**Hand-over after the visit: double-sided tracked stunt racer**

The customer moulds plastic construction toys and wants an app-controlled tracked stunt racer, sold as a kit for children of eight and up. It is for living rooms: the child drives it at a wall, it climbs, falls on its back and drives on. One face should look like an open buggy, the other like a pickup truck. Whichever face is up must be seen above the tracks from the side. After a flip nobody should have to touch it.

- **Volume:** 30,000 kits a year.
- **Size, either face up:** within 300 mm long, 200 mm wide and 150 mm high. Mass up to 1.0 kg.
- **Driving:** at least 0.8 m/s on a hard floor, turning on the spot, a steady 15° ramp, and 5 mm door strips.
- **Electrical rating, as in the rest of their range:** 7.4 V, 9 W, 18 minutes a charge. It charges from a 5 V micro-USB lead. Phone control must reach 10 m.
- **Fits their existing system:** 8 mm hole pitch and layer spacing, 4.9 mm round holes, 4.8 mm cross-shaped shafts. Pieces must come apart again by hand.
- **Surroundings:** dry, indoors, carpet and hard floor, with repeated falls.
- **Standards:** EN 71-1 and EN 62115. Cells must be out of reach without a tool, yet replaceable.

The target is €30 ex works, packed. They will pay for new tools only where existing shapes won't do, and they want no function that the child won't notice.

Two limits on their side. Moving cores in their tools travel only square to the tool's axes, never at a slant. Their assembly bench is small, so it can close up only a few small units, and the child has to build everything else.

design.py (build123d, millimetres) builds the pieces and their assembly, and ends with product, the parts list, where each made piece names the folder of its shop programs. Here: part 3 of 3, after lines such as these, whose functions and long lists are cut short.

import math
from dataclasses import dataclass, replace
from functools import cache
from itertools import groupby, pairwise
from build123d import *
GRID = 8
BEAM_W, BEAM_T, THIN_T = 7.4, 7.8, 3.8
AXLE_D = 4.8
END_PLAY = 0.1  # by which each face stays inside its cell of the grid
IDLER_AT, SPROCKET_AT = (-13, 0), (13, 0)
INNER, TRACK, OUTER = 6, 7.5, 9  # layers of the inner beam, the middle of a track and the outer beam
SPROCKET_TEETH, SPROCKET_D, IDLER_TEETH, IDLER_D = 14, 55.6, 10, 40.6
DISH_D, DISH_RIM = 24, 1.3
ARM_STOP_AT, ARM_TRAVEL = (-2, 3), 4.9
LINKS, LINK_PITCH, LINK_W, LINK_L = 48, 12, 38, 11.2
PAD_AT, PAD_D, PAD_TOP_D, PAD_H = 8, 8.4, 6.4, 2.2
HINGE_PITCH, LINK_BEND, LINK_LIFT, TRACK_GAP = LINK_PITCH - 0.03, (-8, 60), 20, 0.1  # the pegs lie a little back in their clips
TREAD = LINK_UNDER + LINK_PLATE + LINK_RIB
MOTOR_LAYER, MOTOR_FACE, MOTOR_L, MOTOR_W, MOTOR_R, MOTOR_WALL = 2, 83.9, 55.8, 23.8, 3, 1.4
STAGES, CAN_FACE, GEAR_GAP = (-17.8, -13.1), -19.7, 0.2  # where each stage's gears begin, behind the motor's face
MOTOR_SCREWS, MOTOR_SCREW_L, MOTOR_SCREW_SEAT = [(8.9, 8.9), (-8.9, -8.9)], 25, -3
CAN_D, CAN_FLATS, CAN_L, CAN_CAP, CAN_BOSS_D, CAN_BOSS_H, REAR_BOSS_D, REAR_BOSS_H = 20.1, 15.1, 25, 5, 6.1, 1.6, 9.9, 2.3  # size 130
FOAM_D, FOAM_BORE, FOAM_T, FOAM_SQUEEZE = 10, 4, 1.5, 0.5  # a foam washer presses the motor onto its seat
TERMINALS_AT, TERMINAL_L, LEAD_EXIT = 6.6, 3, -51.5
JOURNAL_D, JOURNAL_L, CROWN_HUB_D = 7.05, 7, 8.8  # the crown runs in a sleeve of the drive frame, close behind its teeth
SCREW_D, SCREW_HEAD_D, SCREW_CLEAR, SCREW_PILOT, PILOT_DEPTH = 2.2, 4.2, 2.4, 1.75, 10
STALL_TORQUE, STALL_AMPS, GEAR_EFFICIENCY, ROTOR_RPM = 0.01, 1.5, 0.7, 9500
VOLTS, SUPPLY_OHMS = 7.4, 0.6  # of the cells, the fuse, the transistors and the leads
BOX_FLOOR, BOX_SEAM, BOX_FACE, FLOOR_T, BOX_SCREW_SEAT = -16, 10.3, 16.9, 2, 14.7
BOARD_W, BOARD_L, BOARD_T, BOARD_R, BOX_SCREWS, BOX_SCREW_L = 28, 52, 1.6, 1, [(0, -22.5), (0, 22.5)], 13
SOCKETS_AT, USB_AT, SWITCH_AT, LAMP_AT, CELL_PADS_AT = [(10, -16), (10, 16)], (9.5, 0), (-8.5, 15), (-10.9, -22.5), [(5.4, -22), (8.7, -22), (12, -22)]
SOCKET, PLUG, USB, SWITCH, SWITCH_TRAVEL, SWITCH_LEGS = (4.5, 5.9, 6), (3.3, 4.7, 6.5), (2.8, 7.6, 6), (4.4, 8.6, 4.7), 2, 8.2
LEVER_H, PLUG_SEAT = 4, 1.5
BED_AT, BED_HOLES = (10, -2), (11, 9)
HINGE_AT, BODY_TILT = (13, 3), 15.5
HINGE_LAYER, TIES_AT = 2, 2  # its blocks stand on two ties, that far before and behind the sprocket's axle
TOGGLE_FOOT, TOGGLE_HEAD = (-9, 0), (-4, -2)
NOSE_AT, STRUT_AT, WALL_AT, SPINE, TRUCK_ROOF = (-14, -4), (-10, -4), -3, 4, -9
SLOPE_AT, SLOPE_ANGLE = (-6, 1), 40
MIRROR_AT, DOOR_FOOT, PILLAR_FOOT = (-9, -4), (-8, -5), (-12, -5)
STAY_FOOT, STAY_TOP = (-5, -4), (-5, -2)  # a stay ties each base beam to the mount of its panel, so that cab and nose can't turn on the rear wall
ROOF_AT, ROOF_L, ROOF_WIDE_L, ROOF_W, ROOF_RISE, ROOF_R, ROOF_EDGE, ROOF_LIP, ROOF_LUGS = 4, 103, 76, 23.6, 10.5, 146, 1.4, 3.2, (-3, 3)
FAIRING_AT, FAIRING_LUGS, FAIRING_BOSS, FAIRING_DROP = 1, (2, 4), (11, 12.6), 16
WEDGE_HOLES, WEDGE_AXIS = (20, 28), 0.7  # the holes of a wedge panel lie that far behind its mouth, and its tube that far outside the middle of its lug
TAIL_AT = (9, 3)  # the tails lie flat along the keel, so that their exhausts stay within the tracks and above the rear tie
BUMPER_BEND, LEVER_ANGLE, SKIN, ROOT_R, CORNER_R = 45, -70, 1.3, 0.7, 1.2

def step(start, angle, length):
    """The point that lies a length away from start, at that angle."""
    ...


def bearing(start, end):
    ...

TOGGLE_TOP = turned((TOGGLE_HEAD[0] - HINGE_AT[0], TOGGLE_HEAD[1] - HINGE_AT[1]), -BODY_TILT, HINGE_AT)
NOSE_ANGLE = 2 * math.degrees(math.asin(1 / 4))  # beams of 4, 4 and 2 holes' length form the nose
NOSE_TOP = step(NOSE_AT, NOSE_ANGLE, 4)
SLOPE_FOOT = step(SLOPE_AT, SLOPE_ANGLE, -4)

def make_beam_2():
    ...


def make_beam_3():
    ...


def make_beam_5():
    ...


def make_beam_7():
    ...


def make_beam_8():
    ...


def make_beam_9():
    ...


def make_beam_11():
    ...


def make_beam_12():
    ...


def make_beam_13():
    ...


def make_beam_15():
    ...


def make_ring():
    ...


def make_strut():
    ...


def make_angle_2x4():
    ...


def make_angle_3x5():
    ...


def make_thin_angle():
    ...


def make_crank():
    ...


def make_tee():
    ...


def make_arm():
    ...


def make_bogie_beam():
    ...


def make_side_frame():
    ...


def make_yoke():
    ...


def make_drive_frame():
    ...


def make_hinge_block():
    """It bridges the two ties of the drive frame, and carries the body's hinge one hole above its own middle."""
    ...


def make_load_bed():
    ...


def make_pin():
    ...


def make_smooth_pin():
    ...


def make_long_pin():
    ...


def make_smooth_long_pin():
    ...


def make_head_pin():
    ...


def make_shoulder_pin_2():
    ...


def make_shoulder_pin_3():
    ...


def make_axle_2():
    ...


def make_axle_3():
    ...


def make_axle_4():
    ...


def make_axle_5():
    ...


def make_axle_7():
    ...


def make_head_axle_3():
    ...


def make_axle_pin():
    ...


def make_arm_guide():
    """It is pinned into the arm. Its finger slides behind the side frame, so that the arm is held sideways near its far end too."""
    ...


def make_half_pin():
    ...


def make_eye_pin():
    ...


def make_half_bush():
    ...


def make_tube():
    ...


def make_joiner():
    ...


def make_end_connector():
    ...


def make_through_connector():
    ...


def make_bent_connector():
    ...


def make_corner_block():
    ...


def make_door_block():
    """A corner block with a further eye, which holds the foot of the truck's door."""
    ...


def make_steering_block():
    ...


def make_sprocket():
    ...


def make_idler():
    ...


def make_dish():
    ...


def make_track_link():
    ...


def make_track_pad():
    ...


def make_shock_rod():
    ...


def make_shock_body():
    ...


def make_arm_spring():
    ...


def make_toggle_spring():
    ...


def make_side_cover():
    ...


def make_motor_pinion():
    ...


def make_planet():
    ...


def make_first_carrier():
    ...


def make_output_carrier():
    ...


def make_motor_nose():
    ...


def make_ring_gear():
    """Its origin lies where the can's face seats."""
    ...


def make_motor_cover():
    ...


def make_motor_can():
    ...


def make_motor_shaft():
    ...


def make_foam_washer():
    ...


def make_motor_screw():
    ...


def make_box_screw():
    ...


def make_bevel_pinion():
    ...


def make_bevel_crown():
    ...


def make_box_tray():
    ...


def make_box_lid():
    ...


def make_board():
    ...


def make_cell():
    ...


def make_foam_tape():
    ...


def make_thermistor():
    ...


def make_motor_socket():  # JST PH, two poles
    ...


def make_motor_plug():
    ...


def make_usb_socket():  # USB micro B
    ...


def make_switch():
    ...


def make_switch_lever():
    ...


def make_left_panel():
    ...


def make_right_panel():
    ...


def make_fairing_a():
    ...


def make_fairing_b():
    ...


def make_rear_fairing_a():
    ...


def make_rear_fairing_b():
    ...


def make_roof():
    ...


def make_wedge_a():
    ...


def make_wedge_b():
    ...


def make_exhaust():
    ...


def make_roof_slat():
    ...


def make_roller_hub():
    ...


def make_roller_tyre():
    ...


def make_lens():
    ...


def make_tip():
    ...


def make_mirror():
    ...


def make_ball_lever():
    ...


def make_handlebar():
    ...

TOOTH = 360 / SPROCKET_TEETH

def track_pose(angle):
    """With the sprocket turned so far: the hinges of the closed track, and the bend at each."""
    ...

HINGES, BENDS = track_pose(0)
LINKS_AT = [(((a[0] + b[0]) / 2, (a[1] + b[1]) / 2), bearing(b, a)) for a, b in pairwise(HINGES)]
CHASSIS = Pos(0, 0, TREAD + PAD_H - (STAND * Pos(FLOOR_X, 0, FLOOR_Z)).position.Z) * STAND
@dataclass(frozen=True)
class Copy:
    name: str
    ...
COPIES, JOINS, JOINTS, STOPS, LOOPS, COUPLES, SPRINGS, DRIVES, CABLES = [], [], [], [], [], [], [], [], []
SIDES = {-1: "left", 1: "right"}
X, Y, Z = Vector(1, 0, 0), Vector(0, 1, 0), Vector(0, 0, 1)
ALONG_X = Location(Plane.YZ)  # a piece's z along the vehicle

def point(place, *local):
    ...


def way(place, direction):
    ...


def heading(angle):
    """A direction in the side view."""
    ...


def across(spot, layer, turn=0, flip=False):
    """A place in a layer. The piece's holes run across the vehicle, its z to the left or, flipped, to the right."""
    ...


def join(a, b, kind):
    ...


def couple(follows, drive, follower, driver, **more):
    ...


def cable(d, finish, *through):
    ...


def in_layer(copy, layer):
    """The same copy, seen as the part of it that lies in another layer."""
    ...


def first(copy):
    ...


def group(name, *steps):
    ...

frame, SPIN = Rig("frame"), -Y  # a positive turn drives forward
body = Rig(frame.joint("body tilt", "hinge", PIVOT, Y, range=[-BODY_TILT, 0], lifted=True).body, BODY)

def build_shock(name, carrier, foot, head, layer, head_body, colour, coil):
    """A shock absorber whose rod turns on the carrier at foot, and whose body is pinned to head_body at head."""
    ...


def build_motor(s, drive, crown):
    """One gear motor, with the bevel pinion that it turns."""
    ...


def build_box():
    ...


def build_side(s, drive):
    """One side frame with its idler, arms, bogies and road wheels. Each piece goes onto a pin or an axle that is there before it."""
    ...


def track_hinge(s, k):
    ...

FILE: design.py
def build_track(s, drive):
    """A closed track, each link hinged on the one before. Its clips are pushed onto that link's pegs; the last is swung up from inside."""
    rigs, links, pads = [drive], [], []
    for k, (((x, z), angle), hinge, bend) in enumerate(zip(LINKS_AT, HINGES, BENDS)):
        at, place = Pos(hinge[0], s * GRID * TRACK, hinge[1]), Pos(x, s * GRID * TRACK, z) * Rot(0, -angle, 0)
        swing = [round(end - bend, 1) for end in LINK_BEND] if k else [-LINK_LIFT, 0]  # the first link turns in a notch of the sprocket
        rigs.append(rigs[-1].joint(track_hinge(s, k), "hinge", at, SPIN, range=swing, limp=True))
        links.append(rigs[-1].put("Track link", place))
        pads.append(rigs[-1].put("Track pad", place * Pos(0, s * PAD_AT, TREAD)))
        join(pads[-1], links[-1], "snap")
    LOOPS.append({"between": [rigs[-1].body, rigs[1].body], "at": JOINTS[-LINKS]["at"], "axis": way(CHASSIS, Y)})
    for a, b in pairwise(links + links[:1]):
        join(a, b, "snap")
    closing = min(range(LINKS // 2), key=lambda k: abs(LINKS_AT[k][0][0]))
    links = links[closing + 1:] + links[:closing + 1]
    outward = lambda copy: {"put": [copy.name], "from": way(copy.place, Z), "travel": 8}
    last = links[-1].place
    swung = {"put": [links[-1].name], "turn": {"at": point(last, LINK_PITCH / 2, 0, 0), "axis": way(last, Y), "angle": -90},
             "path": [way(last, move) for move in (-X * 3.5, -Z * 3, Y * s * LINK_W * 1.5)]}
    return links, [*map(outward, links[:-1]), swung, *map(outward, pads)]

def build_body(tray, lid):
    """The buggy on one face and the truck on the other, from the middle layer outward."""
    start, x, lay, pin = len(COPIES), WALL_AT, body.lay, body.pin
    wall, catch = lay("Beam 7 black", (x, -5), 0, 90), lay("Beam 7 black", (x - 1, -6), 0)  # the catch meets the box when the buggy is up
    ties = [lay("Angle 2x4 black", (0, 3), 0, 180, True), lay("Angle 2x4 black", (6, 3), 0)]
    middle_floor = lay("Beam 5 lime", (-8, -4), 0)
    tail_ring, truck_ridge = lay("Ring lime", (14, 3), 0), lay("Beam 8 lime", (-9, TRUCK_ROOF), 0)
    roof = body.put("Roof", Pos(GRID * ROOF_AT, 0, GRID * SPINE))
    lay("Ring lime", NOSE_AT, 0)
    strut_angle = bearing(STRUT_AT, NOSE_TOP)
    column = lay("Steering block", step(NOSE_TOP, strut_angle - 90, -1), 0, strut_angle - 90)
    part, bosses, panels, blocks, bundles = {}, [], {}, {}, []

    def bundle(name, layer, *steps):
        """Pieces that are put together aside, and go into their layer as one."""
        bundles.append((group(name, *steps), Copy(f"@{name}", "", Pos(), "", layer)))

    def roller(name, spot, layer):
        rig = body.joint(name, "hinge", across(spot, layer), Y)
        hub, tyre = rig.lay("Roller hub", spot, layer), rig.lay("Roller tyre", spot, layer)
        join(tyre, hub, "press")
        bundle(name, layer, first(hub), body.step(tyre, Y))
        return hub

    top_roller = roller("buggy roller", (-4, SPINE), 0)
    for s, colour in ((-1, "white"), (1, "grey")):
        side, out = SIDES[s], s > 0
        spine, keel = lay("Beam 15 lime", (-4, SPINE), s), lay("Beam 15 lime", (0, 3), s)
        back, seat = lay("Angle 3x5 lime", (x, 3), s, -90), lay("Angle 3x5 lime", (x, -6), s, 90, True)
        nose, slat = lay("Beam 5 lime", NOSE_AT, s, NOSE_ANGLE), lay("Roof slat", (-9, TRUCK_ROOF), s, 0, True)
        post, eave = lay(f"Beam 12 {colour}", (x, 3), 2 * s, -90), lay(f"Beam 8 {colour}", (-9, TRUCK_ROOF), 2 * s)
        slope, strut = lay(f"Beam 7 {colour}", SLOPE_FOOT, 2 * s, SLOPE_ANGLE), lay(f"Strut {colour}", STRUT_AT, 2 * s, strut_angle)
        thin = [lay(f"Thin angle {colour}", (-12, -4), s * layer, 180, True) for layer in (1.75, 2.25)]
        sill, floor = lay(f"Angle 2x4 {colour}", (-9, -4), 2 * s), lay("Beam 3 lime", (-7, -4), s)
        corner, crank = lay(f"Corner block {colour}", NOSE_AT, 3 * s), lay(f"Crank {colour}", PILLAR_FOOT, 3 * s)
        door_block, armrest = lay("Door block", MIRROR_AT, 3 * s), lay(f"Beam 2 {colour}", DOOR_FOOT, 2 * s)
        filler, upright = lay(f"Beam 2 {colour}", (-6, -4), 3 * s), lay(f"Beam 7 {colour}", (x, 2), 3 * s, -90)
        stay = lay(f"Beam 3 {colour}", STAY_FOOT, 2 * s, bearing(STAY_FOOT, STAY_TOP))
        spacer, block = lay("Beam 2 black", (x, -6), 3 * s, 90), lay(f"Beam 2 {colour}", (-7, TRUCK_ROOF), 3 * s)
        wing = lay(f"Truck fairing {colour}", (-2 - WEDGE_HOLES[1] / GRID, TRUCK_ROOF), 3 * s, 180)
        panel = body.put(f"{side.capitalize()} panel", across((0, 0), s * (3 + BEAM_T / 2 / GRID)), 3 * s)
        base, mount = lay(f"Beam 11 {colour}", (-13, -4), 4 * s), lay(f"Angle 3x5 {colour}", (x, -2), 4 * s, 90)
        door, rear = lay(f"Angle 3x5 {colour}", (-8, TRUCK_ROOF), 4 * s, 90, True), lay(f"Angle 2x4 {colour}", (x, -8), 4 * s, 90, True)
        blocks[s] = frame.lay("Hinge block", (HINGE_AT[0], HINGE_AT[1] - 1), HINGE_LAYER * s)
        pin("Pin grey", HINGE_AT, keel, blocks[s])
        part[s] = dict(spine=spine, floor=floor, keel=keel, back=back, seat=seat, slat=slat, strut=strut, thin=thin)
        panels[s] = panel

        foot, top = PILLAR_FOOT, (-9, TRUCK_ROOF)  # the truck's pillar
        lean = bearing(foot, top)
        ends = [lay(f"End connector {colour}", foot, 4 * s, lean), lay(f"End connector {colour}", top, 4 * s, lean + 180)]
        joiner, *axles = (body.put(piece, across(foot, 4 * s, lean) * Pos(GRID * k, 0, 0) * ALONG_X) for piece, k in ((f"Joiner {colour}", 2.5), ("Axle 2", 1.5), ("Axle 2", 3.5)))
        for axle, end in zip(axles, ends):
            join(axle, end, "press")
            join(axle, joiner, "press")
        bundle(f"{side} pillar", 4 * s, first(ends[0]), *(body.step(c, heading(lean), 12) for c in (axles[0], joiner, axles[1], ends[1])))

        stick = lay("End connector black", (-9, -4), s, LEVER_ANGLE)
        ball = body.put("Ball lever", across((-9, -4), s, LEVER_ANGLE) * Pos(1.5 * GRID, 0, 0) * ALONG_X)
        join(ball, stick, "press")
        bundle(f"{side} lever", s, first(stick), body.step(ball, heading(LEVER_ANGLE), 12))

        hanging = Pos(GRID * MIRROR_AT[0], 3 * s * GRID, GRID * (MIRROR_AT[1] - 0.5)) * Rot(180, 0, 0)
        socket, wing_mirror = body.put("Half pin", hanging), body.put(f"Mirror {colour}", hanging)
        join(socket, door_block, "snap")
        join(wing_mirror, socket, "press")
        bundle(f"{side} mirror", 3 * s, first(door_block), body.step(socket, -Z, 10), body.step(wing_mirror, -Z, 10))

        for z in (-3, -2):
            holder = body.put(f"Eye pin {colour}", Pos(-12 * GRID, 3 * s * GRID, z * GRID) * Location(Plane((0, 0, 0), -Y * s, -X)))
            lens = body.put("Lens", Pos(-12.5 * GRID, 3 * s * GRID, z * GRID) * Location(Plane((0, 0, 0), Y, -X)))
            join(lens, holder, "snap")
            for held in thin:  # the lips catch behind the inner angle, which traps the outer one against the collar
                join(holder, held, "snap")
            bundle(f"{side} lamp {z + 4}", s * (3 + 0.01 * (z + 4)), first(holder), body.step(lens, -X, 10))

        for way_out, piece in ((1, f"Rear fairing {colour}"), (-1, f"Fairing {'BA'[out]} {colour}")):
            half = body.put(piece, across((FAIRING_AT, SPINE), s * (2 - BEAM_T / 2 / GRID), 180 * out, out), s * (2 + 0.1 * (way_out < 0)))
            for lug in FAIRING_LUGS:
                pin("Pin black", (FAIRING_AT + way_out * lug, SPINE), spine, in_layer(half, 2 * s))
            bosses.append(half)

        packer = lay("Beam 3 lime", (TAIL_AT[0] - 1, TAIL_AT[1]), 2 * s)
        tail_place = across((TAIL_AT[0] + WEDGE_HOLES[1] / GRID, TAIL_AT[1]), 3 * s)
        tail, exhaust = body.put(f"{side.capitalize()} tail", tail_place, 3 * s), body.put("Exhaust", tail_place * Pos(END_PLAY, 0, -s * WEDGE_AXIS) * ALONG_X)
        join(exhaust, tail, "press")
        bundle(f"{side} tail", 3.2 * s, first(tail), body.step(exhaust, X, 12))
        for k in (0, 1):
            pin("Long pin blue", (TAIL_AT[0] + k, TAIL_AT[1]), keel, packer, tail)

        for spot, a, b in (((x, 3), back, post), ((x, -1), back, post), ((x, -3), seat, post), ((-9, -4), stick, sill), (SLOPE_AT, slope, panel),
                           ((-8, TRUCK_ROOF), slat, eave), ((-4, TRUCK_ROOF), slat, eave), (foot, crank, ends[0])):
            pin("Pin black", spot, a, b)
        pin("Axle pin", SLOPE_FOOT, slope, panel)
        pin("Pin grey", (-11, -4), crank, base)
        pin("Long pin blue", (x, 2), back, post, upright)
        pin("Long pin grey", (x, -6), post, spacer, rear)
        pin("Long pin tan", top, eave, roller(f"{side} truck roller", top, 3 * s), ends[1])
        for spot, *held in (((x, 1), post, upright, mount), ((x, -2), post, upright, mount), ((x, -4), post, upright, base), ((x, -5), post, spacer, rear),
                            (STRUT_AT, strut, crank, base), ((-7, -4), floor, sill, door_block), ((-8, -4), sill, door_block, base), ((-6, -4), sill, filler, base),
                            (DOOR_FOOT, armrest, door_block, door), (STAY_FOOT, stay, filler, base), (STAY_TOP, stay, panel, mount)):
            pin("Long pin black", spot, *held)
        for k in (-13, -12):  # likewise, the outer thin angle is trapped and has no catch of its own
            join(pin("Long pin red", (k, -4), in_layer(thin[0], 2 * s), corner, base), thin[1], "snap")
        for k in (-7, -6):
            pin("Long pin blue", (k, TRUCK_ROOF), eave, block, door)
        for k in (-3, -2):
            pin("Pin blue", (k, TRUCK_ROOF), eave, wing)

        bumper = Pos(GRID * NOSE_AT[0], 3 * s * GRID, GRID * (NOSE_AT[1] - 1))
        bent = body.put(f"Bent connector {colour}", bumper * Rot(0, 0, -90 * s) * Rot(180 * (not out), 0, 0))
        tip = body.put("Tip", bumper * Pos(0, 0, -GRID / 2) * Rot(180, 0, 0))
        join(tip, bent, "snap")
        join(tip, corner, "snap")
        part[s].update(bent=bent, tip=tip, axle=body.axle("Axle 2", (NOSE_AT[0], NOSE_AT[1] - 1), 1.5 * s, bent))

    left, right = part[-1], part[1]
    for colour, spot, middle, name in (("tan", (-4, SPINE), top_roller, "spine"), ("black", (0, SPINE), ties[0], "spine"), ("black", (6, SPINE), ties[1], "spine"),
                                       *(("black", (ROOF_AT + k, SPINE), roof, "spine") for k in ROOF_LUGS),
                                       ("black", (-2, 3), ties[0], "back"), ("blue", (-1, 3), ties[0], "back"), ("black", (x, 1), wall, "back"), ("black", (x, 0), wall, "back"),
                                       ("black", (0, 3), ties[0], "keel"), ("black", (8, 3), ties[1], "keel"), ("black", (6, 3), ties[1], "keel"), ("black", (14, 3), tail_ring, "keel"),
                                       ("black", (-6, -4), middle_floor, "floor"), ("black", (-5, -4), middle_floor, "floor"),
                                       ("black", (x, -2), wall, "seat"), ("black", (x, -5), wall, "seat"), ("black", (x, -6), catch, "seat"), ("black", (x + 2, -6), catch, "seat"),
                                       ("black", (-9, TRUCK_ROOF), truck_ridge, "slat"), ("black", (x, TRUCK_ROOF), truck_ridge, "slat")):
        pin(f"Long pin {colour}", spot, left[name], middle, right[name])
    nose_axles = [body.axle("Axle 5", NOSE_AT, 0, *left["thin"], *right["thin"]), body.axle("Axle 5", NOSE_TOP, 0, column, left["strut"], right["strut"], turn=strut_angle)]

    handlebar = body.put("Handlebar", across(NOSE_TOP, 0, strut_angle - 90) * Pos(AXLE_D / 2 + 1.5, 0, 0) * Location(Plane((0, 0, 0), -Z, X)))
    join(handlebar, column, "press")
    bundle("steering", 0, first(column), body.step(handlebar, heading(strut_angle - 90), 12))
    middle = Pos(GRID * NOSE_AT[0], 0, GRID * (NOSE_AT[1] - 1))
    centre = body.put("Through connector", middle * Rot(0, 0, 90))
    for s in SIDES:
        join(part[s]["axle"], centre, "press")
    tow_eye = body.put("Eye pin lime", middle * Pos(0, 0, -GRID) * Location(Plane((0, 0, 0), Z, Y)))
    join(tow_eye, centre, "snap")
    bumper = group("bumper", first(centre), body.step(tow_eye, -Z, 12), *(body.step(part[s][name], Y * s, 12) for name in ("axle", "bent") for s in SIDES))
    finish = [bumper, body.step("@bumper", -Z, 10), body.step([left["tip"], right["tip"]], -Z, 20)]

    placed = {name for steps in ([g for g, _ in bundles], finish) for name in named(steps)}
    later = dict.fromkeys((axle.name for axle in nose_axles), -0.25) | {panel.name: 3.005 * s for s, panel in panels.items()}
    stacked = [in_layer(c, later.get(c.name, c.layer)) for c in COPIES[start:] if c.name not in placed] + [mark for _, mark in bundles]
    STOPS.append({"joint": body.body, "at": -BODY_TILT, "between": [bosses[0].name, tray.name]})
    STOPS.append({"joint": body.body, "at": 0, "between": [catch.name, lid.name]})
    return blocks, panels, group("body", *(g for g, _ in bundles), *body.stack(stacked), *finish)


def named(steps):
    return [name for each in steps for name in (named(each["steps"]) if "group" in each else each["put"])]


def build():
    """Puts every copy in its place, and gives the order of assembly."""
    core = frame.put("Drive frame", Pos(GRID * SPROCKET_AT[0], 0, 0) * Rot(0, 0, 90))
    order, tracks = [first(core)], []
    drives = {s: frame.joint(f"{SIDES[s]} sprocket", "hinge", across(SPROCKET_AT, s * TRACK), SPIN) for s in SIDES}
    crowns = {s: drives[s].lay("Bevel crown", SPROCKET_AT, s * MOTOR_LAYER, 0, s < 0) for s in SIDES}
    order += [{"put": [crowns[s].name], "path": [way(CHASSIS, -Y * s * (JOURNAL_L + 1)), way(CHASSIS, Z * 20)]} for s in SIDES]
    box, tray, lid, plugs, box_steps = build_box()
    for s in SIDES:
        base, nose, axle, bevel, motor = build_motor(s, drives[s], crowns[s])
        pins = [frame.put("Pin black", Pos(MOTOR_FACE + END_PLAY, s * GRID * (MOTOR_LAYER + k), 0) * ALONG_X) for k in (-1, 1)]
        for each in pins:
            join(each, core, "snap")
            join(each, nose, "snap")
        order += [{"put": [bevel.name], "path": [way(CHASSIS, -Y * s * GRID), way(CHASSIS, Z * 20)]}, frame.step([axle, *pins], -X), motor, frame.step(f"@{motor['group']}", -X, 15)]
        x, y = SOCKETS_AT[s < 0]
        for core_at in (-1, 1):
            cable(1, "black rubber", (base, (TERMINALS_AT * core_at, 0, CAN_FACE - CAN_L - TERMINAL_L), -Z), (base, (5.5 * core_at, -5, LEAD_EXIT), Vector(-core_at, -1).normalized()),
                  (base, (core_at, -MOTOR_W / 2, LEAD_EXIT), -Y),
                  (box.base, (x + 5.2, y - core_at, BOX_FACE + 6.4), -X), (box.base, (x, y - core_at, BOX_SEAM + PLUG_SEAT + PLUG[2]), -Z))

    bed = frame.put("Load bed", Pos(GRID * BED_AT[0], 0, GRID * BED_AT[1]))
    blocks, panels, body_steps = build_body(tray, lid)
    bars, pins, ties, tie_pins, block_pins = [], [], [], [], []
    for x, colour in ((SPROCKET_AT[0] - TIES_AT, "black"), (SPROCKET_AT[0] + TIES_AT, "lime")):
        bars.append(frame.put("Beam 9 black", Pos(GRID * x, -4 * GRID, -GRID) * Rot(0, 0, 90)))
        ties.append(frame.put(f"Beam 11 {colour}", Pos(GRID * x, -5 * GRID, GRID) * Rot(0, 0, 90)))
        for s in SIDES:
            pins.append(frame.put("Long pin black", Pos(GRID * x, 4 * s * GRID, -GRID) * Rot(180, 0, 0)))
            for held in (core, bars[-1], bed):
                join(pins[-1], held, "snap")
            block_pins.append(frame.put("Pin black", Pos(GRID * x, HINGE_LAYER * s * GRID, 1.5 * GRID)))
            for held in (ties[-1], blocks[s]):
                join(block_pins[-1], held, "snap")
        for k in (-5, 0, 5):
            tie_pins.append(frame.put("Pin black", Pos(GRID * x, k * GRID, GRID / 2)))
            for held in (core, ties[-1]):
                join(tie_pins[-1], held, "snap")
    order += [frame.step(pins, -Z), frame.step(bars, -Z), frame.step(bed, -Z), frame.step(tie_pins, Z), frame.step(ties, Z), frame.step(block_pins, Z), body_steps, frame.step("@body", Z, 60)]

    for s, side in SIDES.items():
        built, drive = build_side(s, drives[s]), drives[s]
        rod, _, _, shock = build_shock(f"{side} toggle", frame, TOGGLE_FOOT, TOGGLE_TOP, s * (INNER - 1), body.body, "yellow", "Toggle spring")
        join(built["anchor"], rod, "snap")
        toggle_pin = body.lay("Shoulder pin 3", TOGGLE_HEAD, 4 * s, 0, s > 0)
        join(toggle_pin, panels[s], "snap")
        pins = [frame.pin("Pin black", (SPROCKET_AT[0] + k, 0), in_layer(core, s * (INNER - 1)), built["inner"]) for k in (-1, 1)]
        box_pins = [frame.pin("Pin black", (x, 0), built["rail"], in_layer(tray, s * (INNER - 2))) for x in (0, 3)]
        box_steps["steps"].append(frame.step(box_pins, Y * s))
        wheel = drive.lay("Sprocket", SPROCKET_AT, s * TRACK)
        bushes = [drive.lay("Half bush", SPROCKET_AT, s * (TRACK + k)) for k in (-0.75, 0.75)]
        axle = drive.axle("Axle 7", SPROCKET_AT, s * (OUTER - 3), wheel, crowns[s], *bushes)
        links, track = build_track(s, drive)
        tracks += track
        couple(built["idler"], drive, built["idler_wheel"], wheel, belt=links[0].name, ratio=SPROCKET_TEETH / IDLER_TEETH)
        order += [frame.step(pins, Y * s), shock, frame.step(f"@{shock['group']}", Y * s), frame.step(toggle_pin, Y * s), built["steps"], frame.step(f"@{side} side", Y * s, 20),
                  group(f"{side} sprocket", first(wheel), frame.step(bushes[0], -Y * s, 10), frame.step(bushes[1], Y * s, 10)), frame.step(f"@{side} sprocket", X, 50), frame.step(axle, Y * s, 60)]
        if s < 0:
            order += [box_steps, frame.step("@box", Y, 90), box.step(plugs, Z, 10)]
    return order + tracks


def driven(angle):
    """The sprockets at that angle, with the links that they draw and the road wheels that the links turn."""
    _, bends = track_pose(angle)
    move = dict.fromkeys((joint["name"] for joint in JOINTS if " wheel " in joint["name"]), angle * SPROCKET_TEETH * LINK_PITCH / (math.pi * DISH_D))
    for s, side in SIDES.items():
        move |= {f"{side} sprocket": angle} | {track_hinge(s, k): bends[k] - BENDS[k] for k in range(LINKS)}
    return {name: round(value, 3) for name, value in move.items()}


def drive_through(quarters):
    return [{"move": driven(TOOTH * k / 4), "seconds": 0.1, "steady": True} for k in quarters]


def bump(arm, bogie):
    angles = {"upper arm": 0, "lower arm": arm, "lower front bogie": -arm, "lower rear bogie": bogie}
    return {f"{side} {name}": angle for side in SIDES.values() for name, angle in angles.items()}


@cache
def shape(make):
    return make()


def copies(piece, make):
    return [c.place * shape(make) for c in COPIES if c.piece == piece]


def made(folder, material, finish):
    return {"folder": folder, "material": material, "finish": finish}


ABS, POM, PA6 = "ABS", "acetal (POM)", "PA6"
BLACK, DARK, GREY, WHITE, LIME = "#18181a plastic", "#404244 plastic", "#a4a6a8 plastic", "#f4f4f2 plastic", "#9fd40e plastic"
BLUE, RED, TAN, YELLOW, BROWN, ORANGE = "#1b6fd0 plastic", "#d0201c plastic", "#d2b878 plastic", "#f2c40e plastic", "#8a4620 plastic", "#f26a10 plastic"
AMBER, RUBBER, STEEL, BOARD = "#a8501a clear plastic", "black rubber", "steel", "green"
MOTOR = f"small brushed DC motor 130 with PTC and suppressor, {VOLTS} V, {ROTOR_RPM} rpm, {1000 * STALL_TORQUE:g} mN m and {STALL_AMPS} A stalled"
POWER_SWITCH = "slide switch SPDT, 8.6 x 4.4, 2 mm travel, 12 V 0.1 A"

if __name__ == "__main__":
    order = build()
    assembly = Compound(children=[
        *copies("Beam 2 white", make_beam_2),  # Beam 2 white
        *copies("Beam 2 black", make_beam_2),  # Beam 2 black
        *copies("Beam 2 grey", make_beam_2),  # Beam 2 grey
        *copies("Beam 3 lime", make_beam_3),  # Beam 3 lime
        *copies("Beam 3 black", make_beam_3),  # Beam 3 black
        *copies("Beam 3 white", make_beam_3),  # Beam 3 white
        *copies("Beam 3 grey", make_beam_3),  # Beam 3 grey
        *copies("Beam 5 lime", make_beam_5),  # Beam 5 lime
        *copies("Beam 5 black", make_beam_5),  # Beam 5 black
        *copies("Beam 7 black", make_beam_7),  # Beam 7 black
        *copies("Beam 7 white", make_beam_7),  # Beam 7 white
        *copies("Beam 7 grey", make_beam_7),  # Beam 7 grey
        *copies("Beam 8 lime", make_beam_8),  # Beam 8 lime
        *copies("Beam 8 white", make_beam_8),  # Beam 8 white
        *copies("Beam 8 grey", make_beam_8),  # Beam 8 grey
        *copies("Beam 8 black", make_beam_8),  # Beam 8 black
        *copies("Beam 9 black", make_beam_9),  # Beam 9 black
        *copies("Beam 11 black", make_beam_11),  # Beam 11 black
        *copies("Beam 11 lime", make_beam_11),  # Beam 11 lime
        *copies("Beam 11 white", make_beam_11),  # Beam 11 white
        *copies("Beam 11 grey", make_beam_11),  # Beam 11 grey
        *copies("Beam 12 white", make_beam_12),  # Beam 12 white
        *copies("Beam 12 grey", make_beam_12),  # Beam 12 grey
        *copies("Beam 12 black", make_beam_12),  # Beam 12 black
        *copies("Beam 13 black", make_beam_13),  # Beam 13 black
        *copies("Beam 15 lime", make_beam_15),  # Beam 15 lime
        *copies("Beam 15 black", make_beam_15),  # Beam 15 black
        *copies("Ring lime", make_ring),  # Ring lime
        *copies("Ring black", make_ring),  # Ring black
        *copies("Strut white", make_strut),  # Strut white
        *copies("Strut grey", make_strut),  # Strut grey
        *copies("Angle 2x4 black", make_angle_2x4),  # Angle 2x4 black
        *copies("Angle 2x4 white", make_angle_2x4),  # Angle 2x4 white
        *copies("Angle 2x4 grey", make_angle_2x4),  # Angle 2x4 grey
        *copies("Angle 3x5 lime", make_angle_3x5),  # Angle 3x5 lime
        *copies("Angle 3x5 white", make_angle_3x5),  # Angle 3x5 white
        *copies("Angle 3x5 grey", make_angle_3x5),  # Angle 3x5 grey
        *copies("Thin angle white", make_thin_angle),  # Thin angle white
        *copies("Thin angle grey", make_thin_angle),  # Thin angle grey
        *copies("Crank white", make_crank),  # Crank white
        *copies("Crank grey", make_crank),  # Crank grey
        *copies("Tee", make_tee),  # Tee
        *copies("Arm", make_arm),  # Arm
        *copies("Arm guide", make_arm_guide),  # Arm guide
        *copies("Bogie beam", make_bogie_beam),  # Bogie beam
        *copies("Side frame", make_side_frame),  # Side frame
        *copies("Yoke", make_yoke),  # Yoke
        *copies("Drive frame", make_drive_frame),  # Drive frame
        *copies("Hinge block", make_hinge_block),  # Hinge block
        *copies("Load bed", make_load_bed),  # Load bed
        *copies("Pin black", make_pin),  # Pin black
        *copies("Pin grey", make_smooth_pin),  # Pin grey
        *copies("Pin blue", make_pin),  # Pin blue
        *copies("Long pin black", make_long_pin),  # Long pin black
        *copies("Long pin blue", make_long_pin),  # Long pin blue
        *copies("Long pin grey", make_smooth_long_pin),  # Long pin grey
        *copies("Long pin tan", make_smooth_long_pin),  # Long pin tan
        *copies("Long pin red", make_long_pin),  # Long pin red
        *copies("Head pin", make_head_pin),  # Head pin
        *copies("Shoulder pin 2", make_shoulder_pin_2),  # Shoulder pin 2
        *copies("Shoulder pin 3", make_shoulder_pin_3),  # Shoulder pin 3
        *copies("Axle 2", make_axle_2),  # Axle 2
        *copies("Axle 3", make_axle_3),  # Axle 3
        *copies("Axle 4", make_axle_4),  # Axle 4
        *copies("Axle 5", make_axle_5),  # Axle 5
        *copies("Axle 7", make_axle_7),  # Axle 7
        *copies("Head axle 3", make_head_axle_3),  # Head axle 3
        *copies("Axle pin", make_axle_pin),  # Axle pin
        *copies("Half pin", make_half_pin),  # Half pin
        *copies("Eye pin white", make_eye_pin),  # Eye pin white
        *copies("Eye pin grey", make_eye_pin),  # Eye pin grey
        *copies("Eye pin lime", make_eye_pin),  # Eye pin lime
        *copies("Half bush", make_half_bush),  # Half bush
        *copies("Tube grey", make_tube),  # Tube grey
        *copies("Tube black", make_tube),  # Tube black
        *copies("Joiner white", make_joiner),  # Joiner white
        *copies("Joiner grey", make_joiner),  # Joiner grey
        *copies("End connector white", make_end_connector),  # End connector white
        *copies("End connector black", make_end_connector),  # End connector black
        *copies("End connector grey", make_end_connector),  # End connector grey
        *copies("Through connector", make_through_connector),  # Through connector
        *copies("Bent connector white", make_bent_connector),  # Bent connector white
        *copies("Bent connector grey", make_bent_connector),  # Bent connector grey
        *copies("Corner block white", make_corner_block),  # Corner block white
        *copies("Corner block grey", make_corner_block),  # Corner block grey
        *copies("Door block", make_door_block),  # Door block
        *copies("Steering block", make_steering_block),  # Steering block
        *copies("Sprocket", make_sprocket),  # Sprocket
        *copies("Idler", make_idler),  # Idler
        *copies("Dish black", make_dish),  # Dish black
        *copies("Dish white", make_dish),  # Dish white
        *copies("Track link", make_track_link),  # Track link
        *copies("Track pad", make_track_pad),  # Track pad
        *copies("Shock rod", make_shock_rod),  # Shock rod
        *copies("Shock body black", make_shock_body),  # Shock body black
        *copies("Shock body yellow", make_shock_body),  # Shock body yellow
        *copies("Arm spring", make_arm_spring),  # Arm spring
        *copies("Toggle spring", make_toggle_spring),  # Toggle spring
        *copies("Side cover", make_side_cover),  # Side cover
        *copies("Motor pinion", make_motor_pinion),  # Motor pinion
        *copies("Planet", make_planet),  # Planet
        *copies("First carrier", make_first_carrier),  # First carrier
        *copies("Output carrier", make_output_carrier),  # Output carrier
        *copies("Motor nose", make_motor_nose),  # Motor nose
        *copies("Ring gear", make_ring_gear),  # Ring gear
        *copies("Motor cover", make_motor_cover),  # Motor cover
        *copies("Motor can", make_motor_can),  # Motor can
        *copies("Motor shaft", make_motor_shaft),  # Motor shaft
        *copies("Foam washer", make_foam_washer),  # Foam washer
        *copies("Motor screw", make_motor_screw),  # Motor screw
        *copies("Box screw", make_box_screw),  # Box screw
        *copies("Bevel pinion", make_bevel_pinion),  # Bevel pinion
        *copies("Bevel crown", make_bevel_crown),  # Bevel crown
        *copies("Box tray", make_box_tray),  # Box tray
        *copies("Box lid", make_box_lid),  # Box lid
        *copies("Board", make_board),  # Board
        *copies("Cell", make_cell),  # Cell
        *copies("Thermistor", make_thermistor),  # Thermistor
        *copies("Foam tape", make_foam_tape),  # Foam tape
        *copies("Motor socket", make_motor_socket),  # Motor socket
        *copies("Motor plug", make_motor_plug),  # Motor plug
        *copies("USB socket", make_usb_socket),  # USB socket
        *copies("Switch", make_switch),  # Switch
        *copies("Switch lever", make_switch_lever),  # Switch lever
        *copies("Left panel", make_left_panel),  # Left panel
        *copies("Right panel", make_right_panel),  # Right panel
        *copies("Fairing A grey", make_fairing_a),  # Fairing A grey
        *copies("Fairing B white", make_fairing_b),  # Fairing B white
        *copies("Rear fairing white", make_rear_fairing_a),  # Rear fairing white
        *copies("Rear fairing grey", make_rear_fairing_b),  # Rear fairing grey
        *copies("Roof", make_roof),  # Roof
        *copies("Left tail", make_wedge_a),  # Left tail
        *copies("Right tail", make_wedge_b),  # Right tail
        *copies("Exhaust", make_exhaust),  # Exhaust
        *copies("Roof slat", make_roof_slat),  # Roof slat
        *copies("Truck fairing white", make_wedge_a),  # Truck fairing white
        *copies("Truck fairing grey", make_wedge_b),  # Truck fairing grey
        *copies("Roller hub", make_roller_hub),  # Roller hub
        *copies("Roller tyre", make_roller_tyre),  # Roller tyre
        *copies("Lens", make_lens),  # Lens
        *copies("Tip", make_tip),  # Tip
        *copies("Mirror white", make_mirror),  # Mirror white
        *copies("Mirror grey", make_mirror),  # Mirror grey
        *copies("Ball lever", make_ball_lever),  # Ball lever
        *copies("Handlebar", make_handlebar),  # Handlebar
    ])

    product = {
        "name": "App-controlled tracked stunt racer",
        "yearly": 30000,
        "pieces": {
            "Beam 2 white": made("beam_2", ABS, WHITE),
            "Beam 2 black": made("beam_2", ABS, BLACK),
            "Beam 2 grey": made("beam_2", ABS, GREY),
            "Beam 3 lime": made("beam_3", ABS, LIME),
            "Beam 3 black": made("beam_3", ABS, BLACK),
            "Beam 3 white": made("beam_3", ABS, WHITE),
            "Beam 3 grey": made("beam_3", ABS, GREY),
            "Beam 5 lime": made("beam_5", ABS, LIME),
            "Beam 5 black": made("beam_5", ABS, BLACK),
            "Beam 7 black": made("beam_7", ABS, BLACK),
            "Beam 7 white": made("beam_7", ABS, WHITE),
            "Beam 7 grey": made("beam_7", ABS, GREY),
            "Beam 8 lime": made("beam_8", ABS, LIME),
            "Beam 8 white": made("beam_8", ABS, WHITE),
            "Beam 8 grey": made("beam_8", ABS, GREY),
            "Beam 8 black": made("beam_8", ABS, BLACK),
            "Beam 9 black": made("beam_9", ABS, BLACK),
            "Beam 11 black": made("beam_11", ABS, BLACK),
            "Beam 11 lime": made("beam_11", ABS, LIME),
            "Beam 11 white": made("beam_11", ABS, WHITE),
            "Beam 11 grey": made("beam_11", ABS, GREY),
            "Beam 12 white": made("beam_12", ABS, WHITE),
            "Beam 12 grey": made("beam_12", ABS, GREY),
            "Beam 12 black": made("beam_12", ABS, BLACK),
            "Beam 13 black": made("beam_13", ABS, BLACK),
            "Beam 15 lime": made("beam_15", ABS, LIME),
            "Beam 15 black": made("beam_15", ABS, BLACK),
            "Ring lime": made("ring", ABS, LIME),
            "Ring black": made("ring", ABS, BLACK),
            "Strut white": made("strut", ABS, WHITE),
            "Strut grey": made("strut", ABS, GREY),
            "Angle 2x4 black": made("angle_2x4", ABS, BLACK),
            "Angle 2x4 white": made("angle_2x4", ABS, WHITE),
            "Angle 2x4 grey": made("angle_2x4", ABS, GREY),
            "Angle 3x5 lime": made("angle_3x5", ABS, LIME),
            "Angle 3x5 white": made("angle_3x5", ABS, WHITE),
            "Angle 3x5 grey": made("angle_3x5", ABS, GREY),
            "Thin angle white": made("thin_angle", ABS, WHITE),
            "Thin angle grey": made("thin_angle", ABS, GREY),
            "Crank white": made("crank", ABS, WHITE),
            "Crank grey": made("crank", ABS, GREY),
            "Tee": made("tee", ABS, BLACK),
            "Arm": made("arm", ABS, BLACK),
            "Arm guide": made("arm_guide", POM, BLACK),
            "Bogie beam": made("bogie_beam", ABS, BLACK),
            "Side frame": made("side_frame", ABS, BLACK),
            "Yoke": made("yoke", ABS, BLACK),
            "Drive frame": made("drive_frame", ABS, BLACK),
            "Hinge block": made("hinge_block", ABS, LIME),
            "Load bed": made("load_bed", ABS, BLACK),
            "Pin black": made("pin", POM, BLACK),
            "Pin grey": made("smooth_pin", POM, GREY),
            "Pin blue": made("pin", POM, BLUE),
            "Long pin black": made("long_pin", POM, BLACK),
            "Long pin blue": made("long_pin", POM, BLUE),
            "Long pin grey": made("smooth_long_pin", POM, GREY),
            "Long pin tan": made("smooth_long_pin", POM, TAN),
            "Long pin red": made("long_pin", POM, RED),
            "Head pin": made("head_pin", POM, BLACK),
            "Shoulder pin 2": made("shoulder_pin_2", POM, BLACK),
            "Shoulder pin 3": made("shoulder_pin_3", POM, BLACK),
            "Axle 2": made("axle_2", POM, RED),
            "Axle 3": made("axle_3", POM, GREY),
            "Axle 4": made("axle_4", POM, DARK),
            "Axle 5": made("axle_5", POM, GREY),
            "Axle 7": made("axle_7", POM, DARK),
            "Head axle 3": made("head_axle_3", POM, BROWN),
            "Axle pin": made("axle_pin", POM, BLACK),
            "Half pin": made("half_pin", POM, BLUE),
            "Eye pin white": made("eye_pin", POM, WHITE),
            "Eye pin grey": made("eye_pin", POM, GREY),
            "Eye pin lime": made("eye_pin", POM, LIME),
            "Half bush": made("half_bush", ABS, DARK),
            "Tube grey": made("tube", ABS, GREY),
            "Tube black": made("tube", ABS, BLACK),
            "Joiner white": made("joiner", ABS, WHITE),
            "Joiner grey": made("joiner", ABS, GREY),
            "End connector white": made("end_connector", ABS, WHITE),
            "End connector black": made("end_connector", ABS, BLACK),
            "End connector grey": made("end_connector", ABS, GREY),
            "Through connector": made("through_connector", ABS, LIME),
            "Bent connector white": made("bent_connector", ABS, WHITE),
            "Bent connector grey": made("bent_connector", ABS, GREY),
            "Corner block white": made("corner_block", ABS, WHITE),
            "Corner block grey": made("corner_block", ABS, GREY),
            "Door block": made("door_block", ABS, BLACK),
            "Steering block": made("steering_block", ABS, LIME),
            "Sprocket": made("sprocket", ABS, WHITE),
            "Idler": made("idler", ABS, WHITE),
            "Dish black": made("dish", ABS, BLACK),
            "Dish white": made("dish", ABS, WHITE),
            "Track link": made("track_link", POM, BLACK),
            "Track pad": made("track_pad", "TPE", BLACK),
            "Shock rod": made("shock_rod", POM, BLACK),
            "Shock body black": made("shock_body", ABS, BLACK),
            "Shock body yellow": made("shock_body", ABS, YELLOW),
            "Arm spring": made("arm_spring", "spring steel", STEEL),
            "Toggle spring": made("toggle_spring", "spring steel", STEEL),
            "Side cover": made("side_cover", ABS, LIME),
            "Motor pinion": made("motor_pinion", "alloy steel 42CrMo4", STEEL),
            "Planet": made("planet", POM, WHITE),
            "First carrier": made("first_carrier", PA6, ORANGE),
            "Output carrier": made("output_carrier", PA6, ORANGE),
            "Motor nose": made("motor_nose", POM, DARK),
            "Ring gear": made("ring_gear", PA6, GREY),
            "Motor cover": made("motor_cover", ABS, GREY),
            "Bevel pinion": made("bevel_pinion", POM, TAN),
            "Bevel crown": made("bevel_crown", PA6, TAN),
            "Box tray": made("box_tray", ABS, DARK),
            "Box lid": made("box_lid", ABS, DARK),
            "Board": made("board", "FR4", BOARD),
            "Left panel": made("left_panel", ABS, WHITE),
            "Right panel": made("right_panel", ABS, GREY),
            "Fairing A grey": made("fairing_a", ABS, GREY),
            "Fairing B white": made("fairing_b", ABS, WHITE),
            "Rear fairing white": made("rear_fairing_a", ABS, WHITE),
            "Rear fairing grey": made("rear_fairing_b", ABS, GREY),
            "Roof": made("roof", ABS, LIME),
            "Left tail": made("wedge_a", ABS, LIME),
            "Right tail": made("wedge_b", ABS, LIME),
            "Exhaust": made("exhaust", POM, LIME),
            "Roof slat": made("roof_slat", ABS, LIME),
            "Truck fairing white": made("wedge_a", ABS, WHITE),
            "Truck fairing grey": made("wedge_b", ABS, GREY),
            "Roller hub": made("roller_hub", ABS, BLACK),
            "Roller tyre": made("roller_tyre", "TPE", RUBBER),
            "Lens": made("lens", "PC", AMBER),
            "Tip": made("tip", POM, ORANGE),
            "Mirror white": made("mirror", ABS, WHITE),
            "Mirror grey": made("mirror", ABS, GREY),
            "Ball lever": made("ball_lever", POM, ORANGE),
            "Handlebar": made("handlebar", ABS, ORANGE),
            "Motor can": {"bought": MOTOR, "material": "steel", "finish": "zinc steel", "grams": 17},
            "Motor shaft": {"bought": MOTOR, "material": "steel", "finish": "steel", "grams": 0.9},
            "Foam washer": {"bought": f"self-adhesive foam washer {FOAM_D} x {FOAM_BORE} x {FOAM_T}", "material": "foam", "finish": BLACK, "grams": 0.02},

            "Motor screw": {"bought": f"TAPPING {SCREW_D}x{MOTOR_SCREW_L}"},
            "Box screw": {"bought": f"TAPPING {SCREW_D}x{BOX_SCREW_L}"},
            "Cell": {"bought": "lithium polymer cell 802535, 3.7 V, 550 mAh, 15 C, with protection board", "material": "cell in aluminium foil", "finish": "aluminium", "grams": 14},
            "Thermistor": {"bought": "thin-film NTC thermistor 10 k, B 3435, with two leads", "material": "polyimide film", "finish": YELLOW, "grams": 0.05},
            "Foam tape": {"bought": "double-sided foam tape 18 x 28 x 0.6", "material": "foam", "finish": WHITE, "grams": 0.1},
            "Motor socket": {"bought": "JST PH header B2B-PH-K, 2 poles, 2 A", "material": "PA6", "finish": WHITE, "grams": 0.2},
            "Motor plug": {"bought": "JST PH plug PHR-2, 2 poles, 2 A, on a flat lead", "material": "PA6", "finish": BLACK, "grams": 0.2},
            "USB socket": {"bought": "USB micro B socket, upright, 5 V 1.8 A", "material": "steel", "finish": "steel", "grams": 0.4},
            "Switch": {"bought": POWER_SWITCH, "material": "steel", "finish": "steel", "grams": 0.5},
            "Switch lever": {"bought": POWER_SWITCH, "material": "PA6", "finish": BLACK, "grams": 0.05},
        },
        "bodies": {name: [c.name for c in COPIES if c.body == name] for name in ["frame", *(joint["moves"] for joint in JOINTS)]},
        "joins": JOINS,
        "joints": JOINTS,
        "stops": STOPS,
        "loops": LOOPS,
        "couples": COUPLES,
        "springs": SPRINGS,
        "drives": DRIVES,
        # Electrics
        # 7.4 V, 2.7 A with both motors stalled: two 550 mAh cells in series, each with its protection board, on four leads to
        #   J3, J5 and J6; then fuse F1 (4 A) and transistor Q1, which the slide switch turns off to cut both drives.
        # 3.3 V, 20 mA: regulator U3, for the Bluetooth receiver U1 and its lamp D1.
        # 5 V, 0.5 A: the USB socket, for the charger U4 (BQ25887), which charges to 8.4 V with 0.3 A at most, balances the cells and lights D2.
        #   The thermistor between the cells reaches it by two leads to J7 and J8, and stops the charge under 0 and over 45 degrees C.
        # Left motor: the H-bridge Q2 to Q5 (4 A) with its gate driver U2; 1.34 A stalled, through socket J1 (2 A) and a flat lead of two cores.
        # Right motor: the H-bridge Q6 to Q9 with its gate driver U5, socket J2 and a like lead. The receiver ramps both, so that a track can be reversed at speed.
        # There is no brake, encoder or other sensor; the receiver stops both bridges when it loses the signal.
        # Each lead is knotted behind the slot in its motor's cover, against a pull; the knot isn't drawn
        "cables": CABLES,
        "order": order,
        # It rolls on the lower run of its tracks, not on the sprockets, and each track has its own motor, so that it steers
        "rolls": {"along": [-1, 0, 0], "wheels": [["left sprocket", "Sprocket-1"], ["right sprocket", "Sprocket-2"]], "driven_by": "left sprocket"},
        "show": [
            *drive_through(range(1, 19)),
            {"move": bump(ARM_TRAVEL, 8), "seconds": 0.6},
            {"move": bump(0, 0), "seconds": 0.6},
            {"move": {"body tilt": -BODY_TILT}, "seconds": 0.8},
            {"move": {"body tilt": 0}, "seconds": 0.8},
            *drive_through(range(17, -1, -1)),
        ],
        "spec": {"grams": 900, "volts": VOLTS, "watts": 9, "run_hours": 0.3},
    }
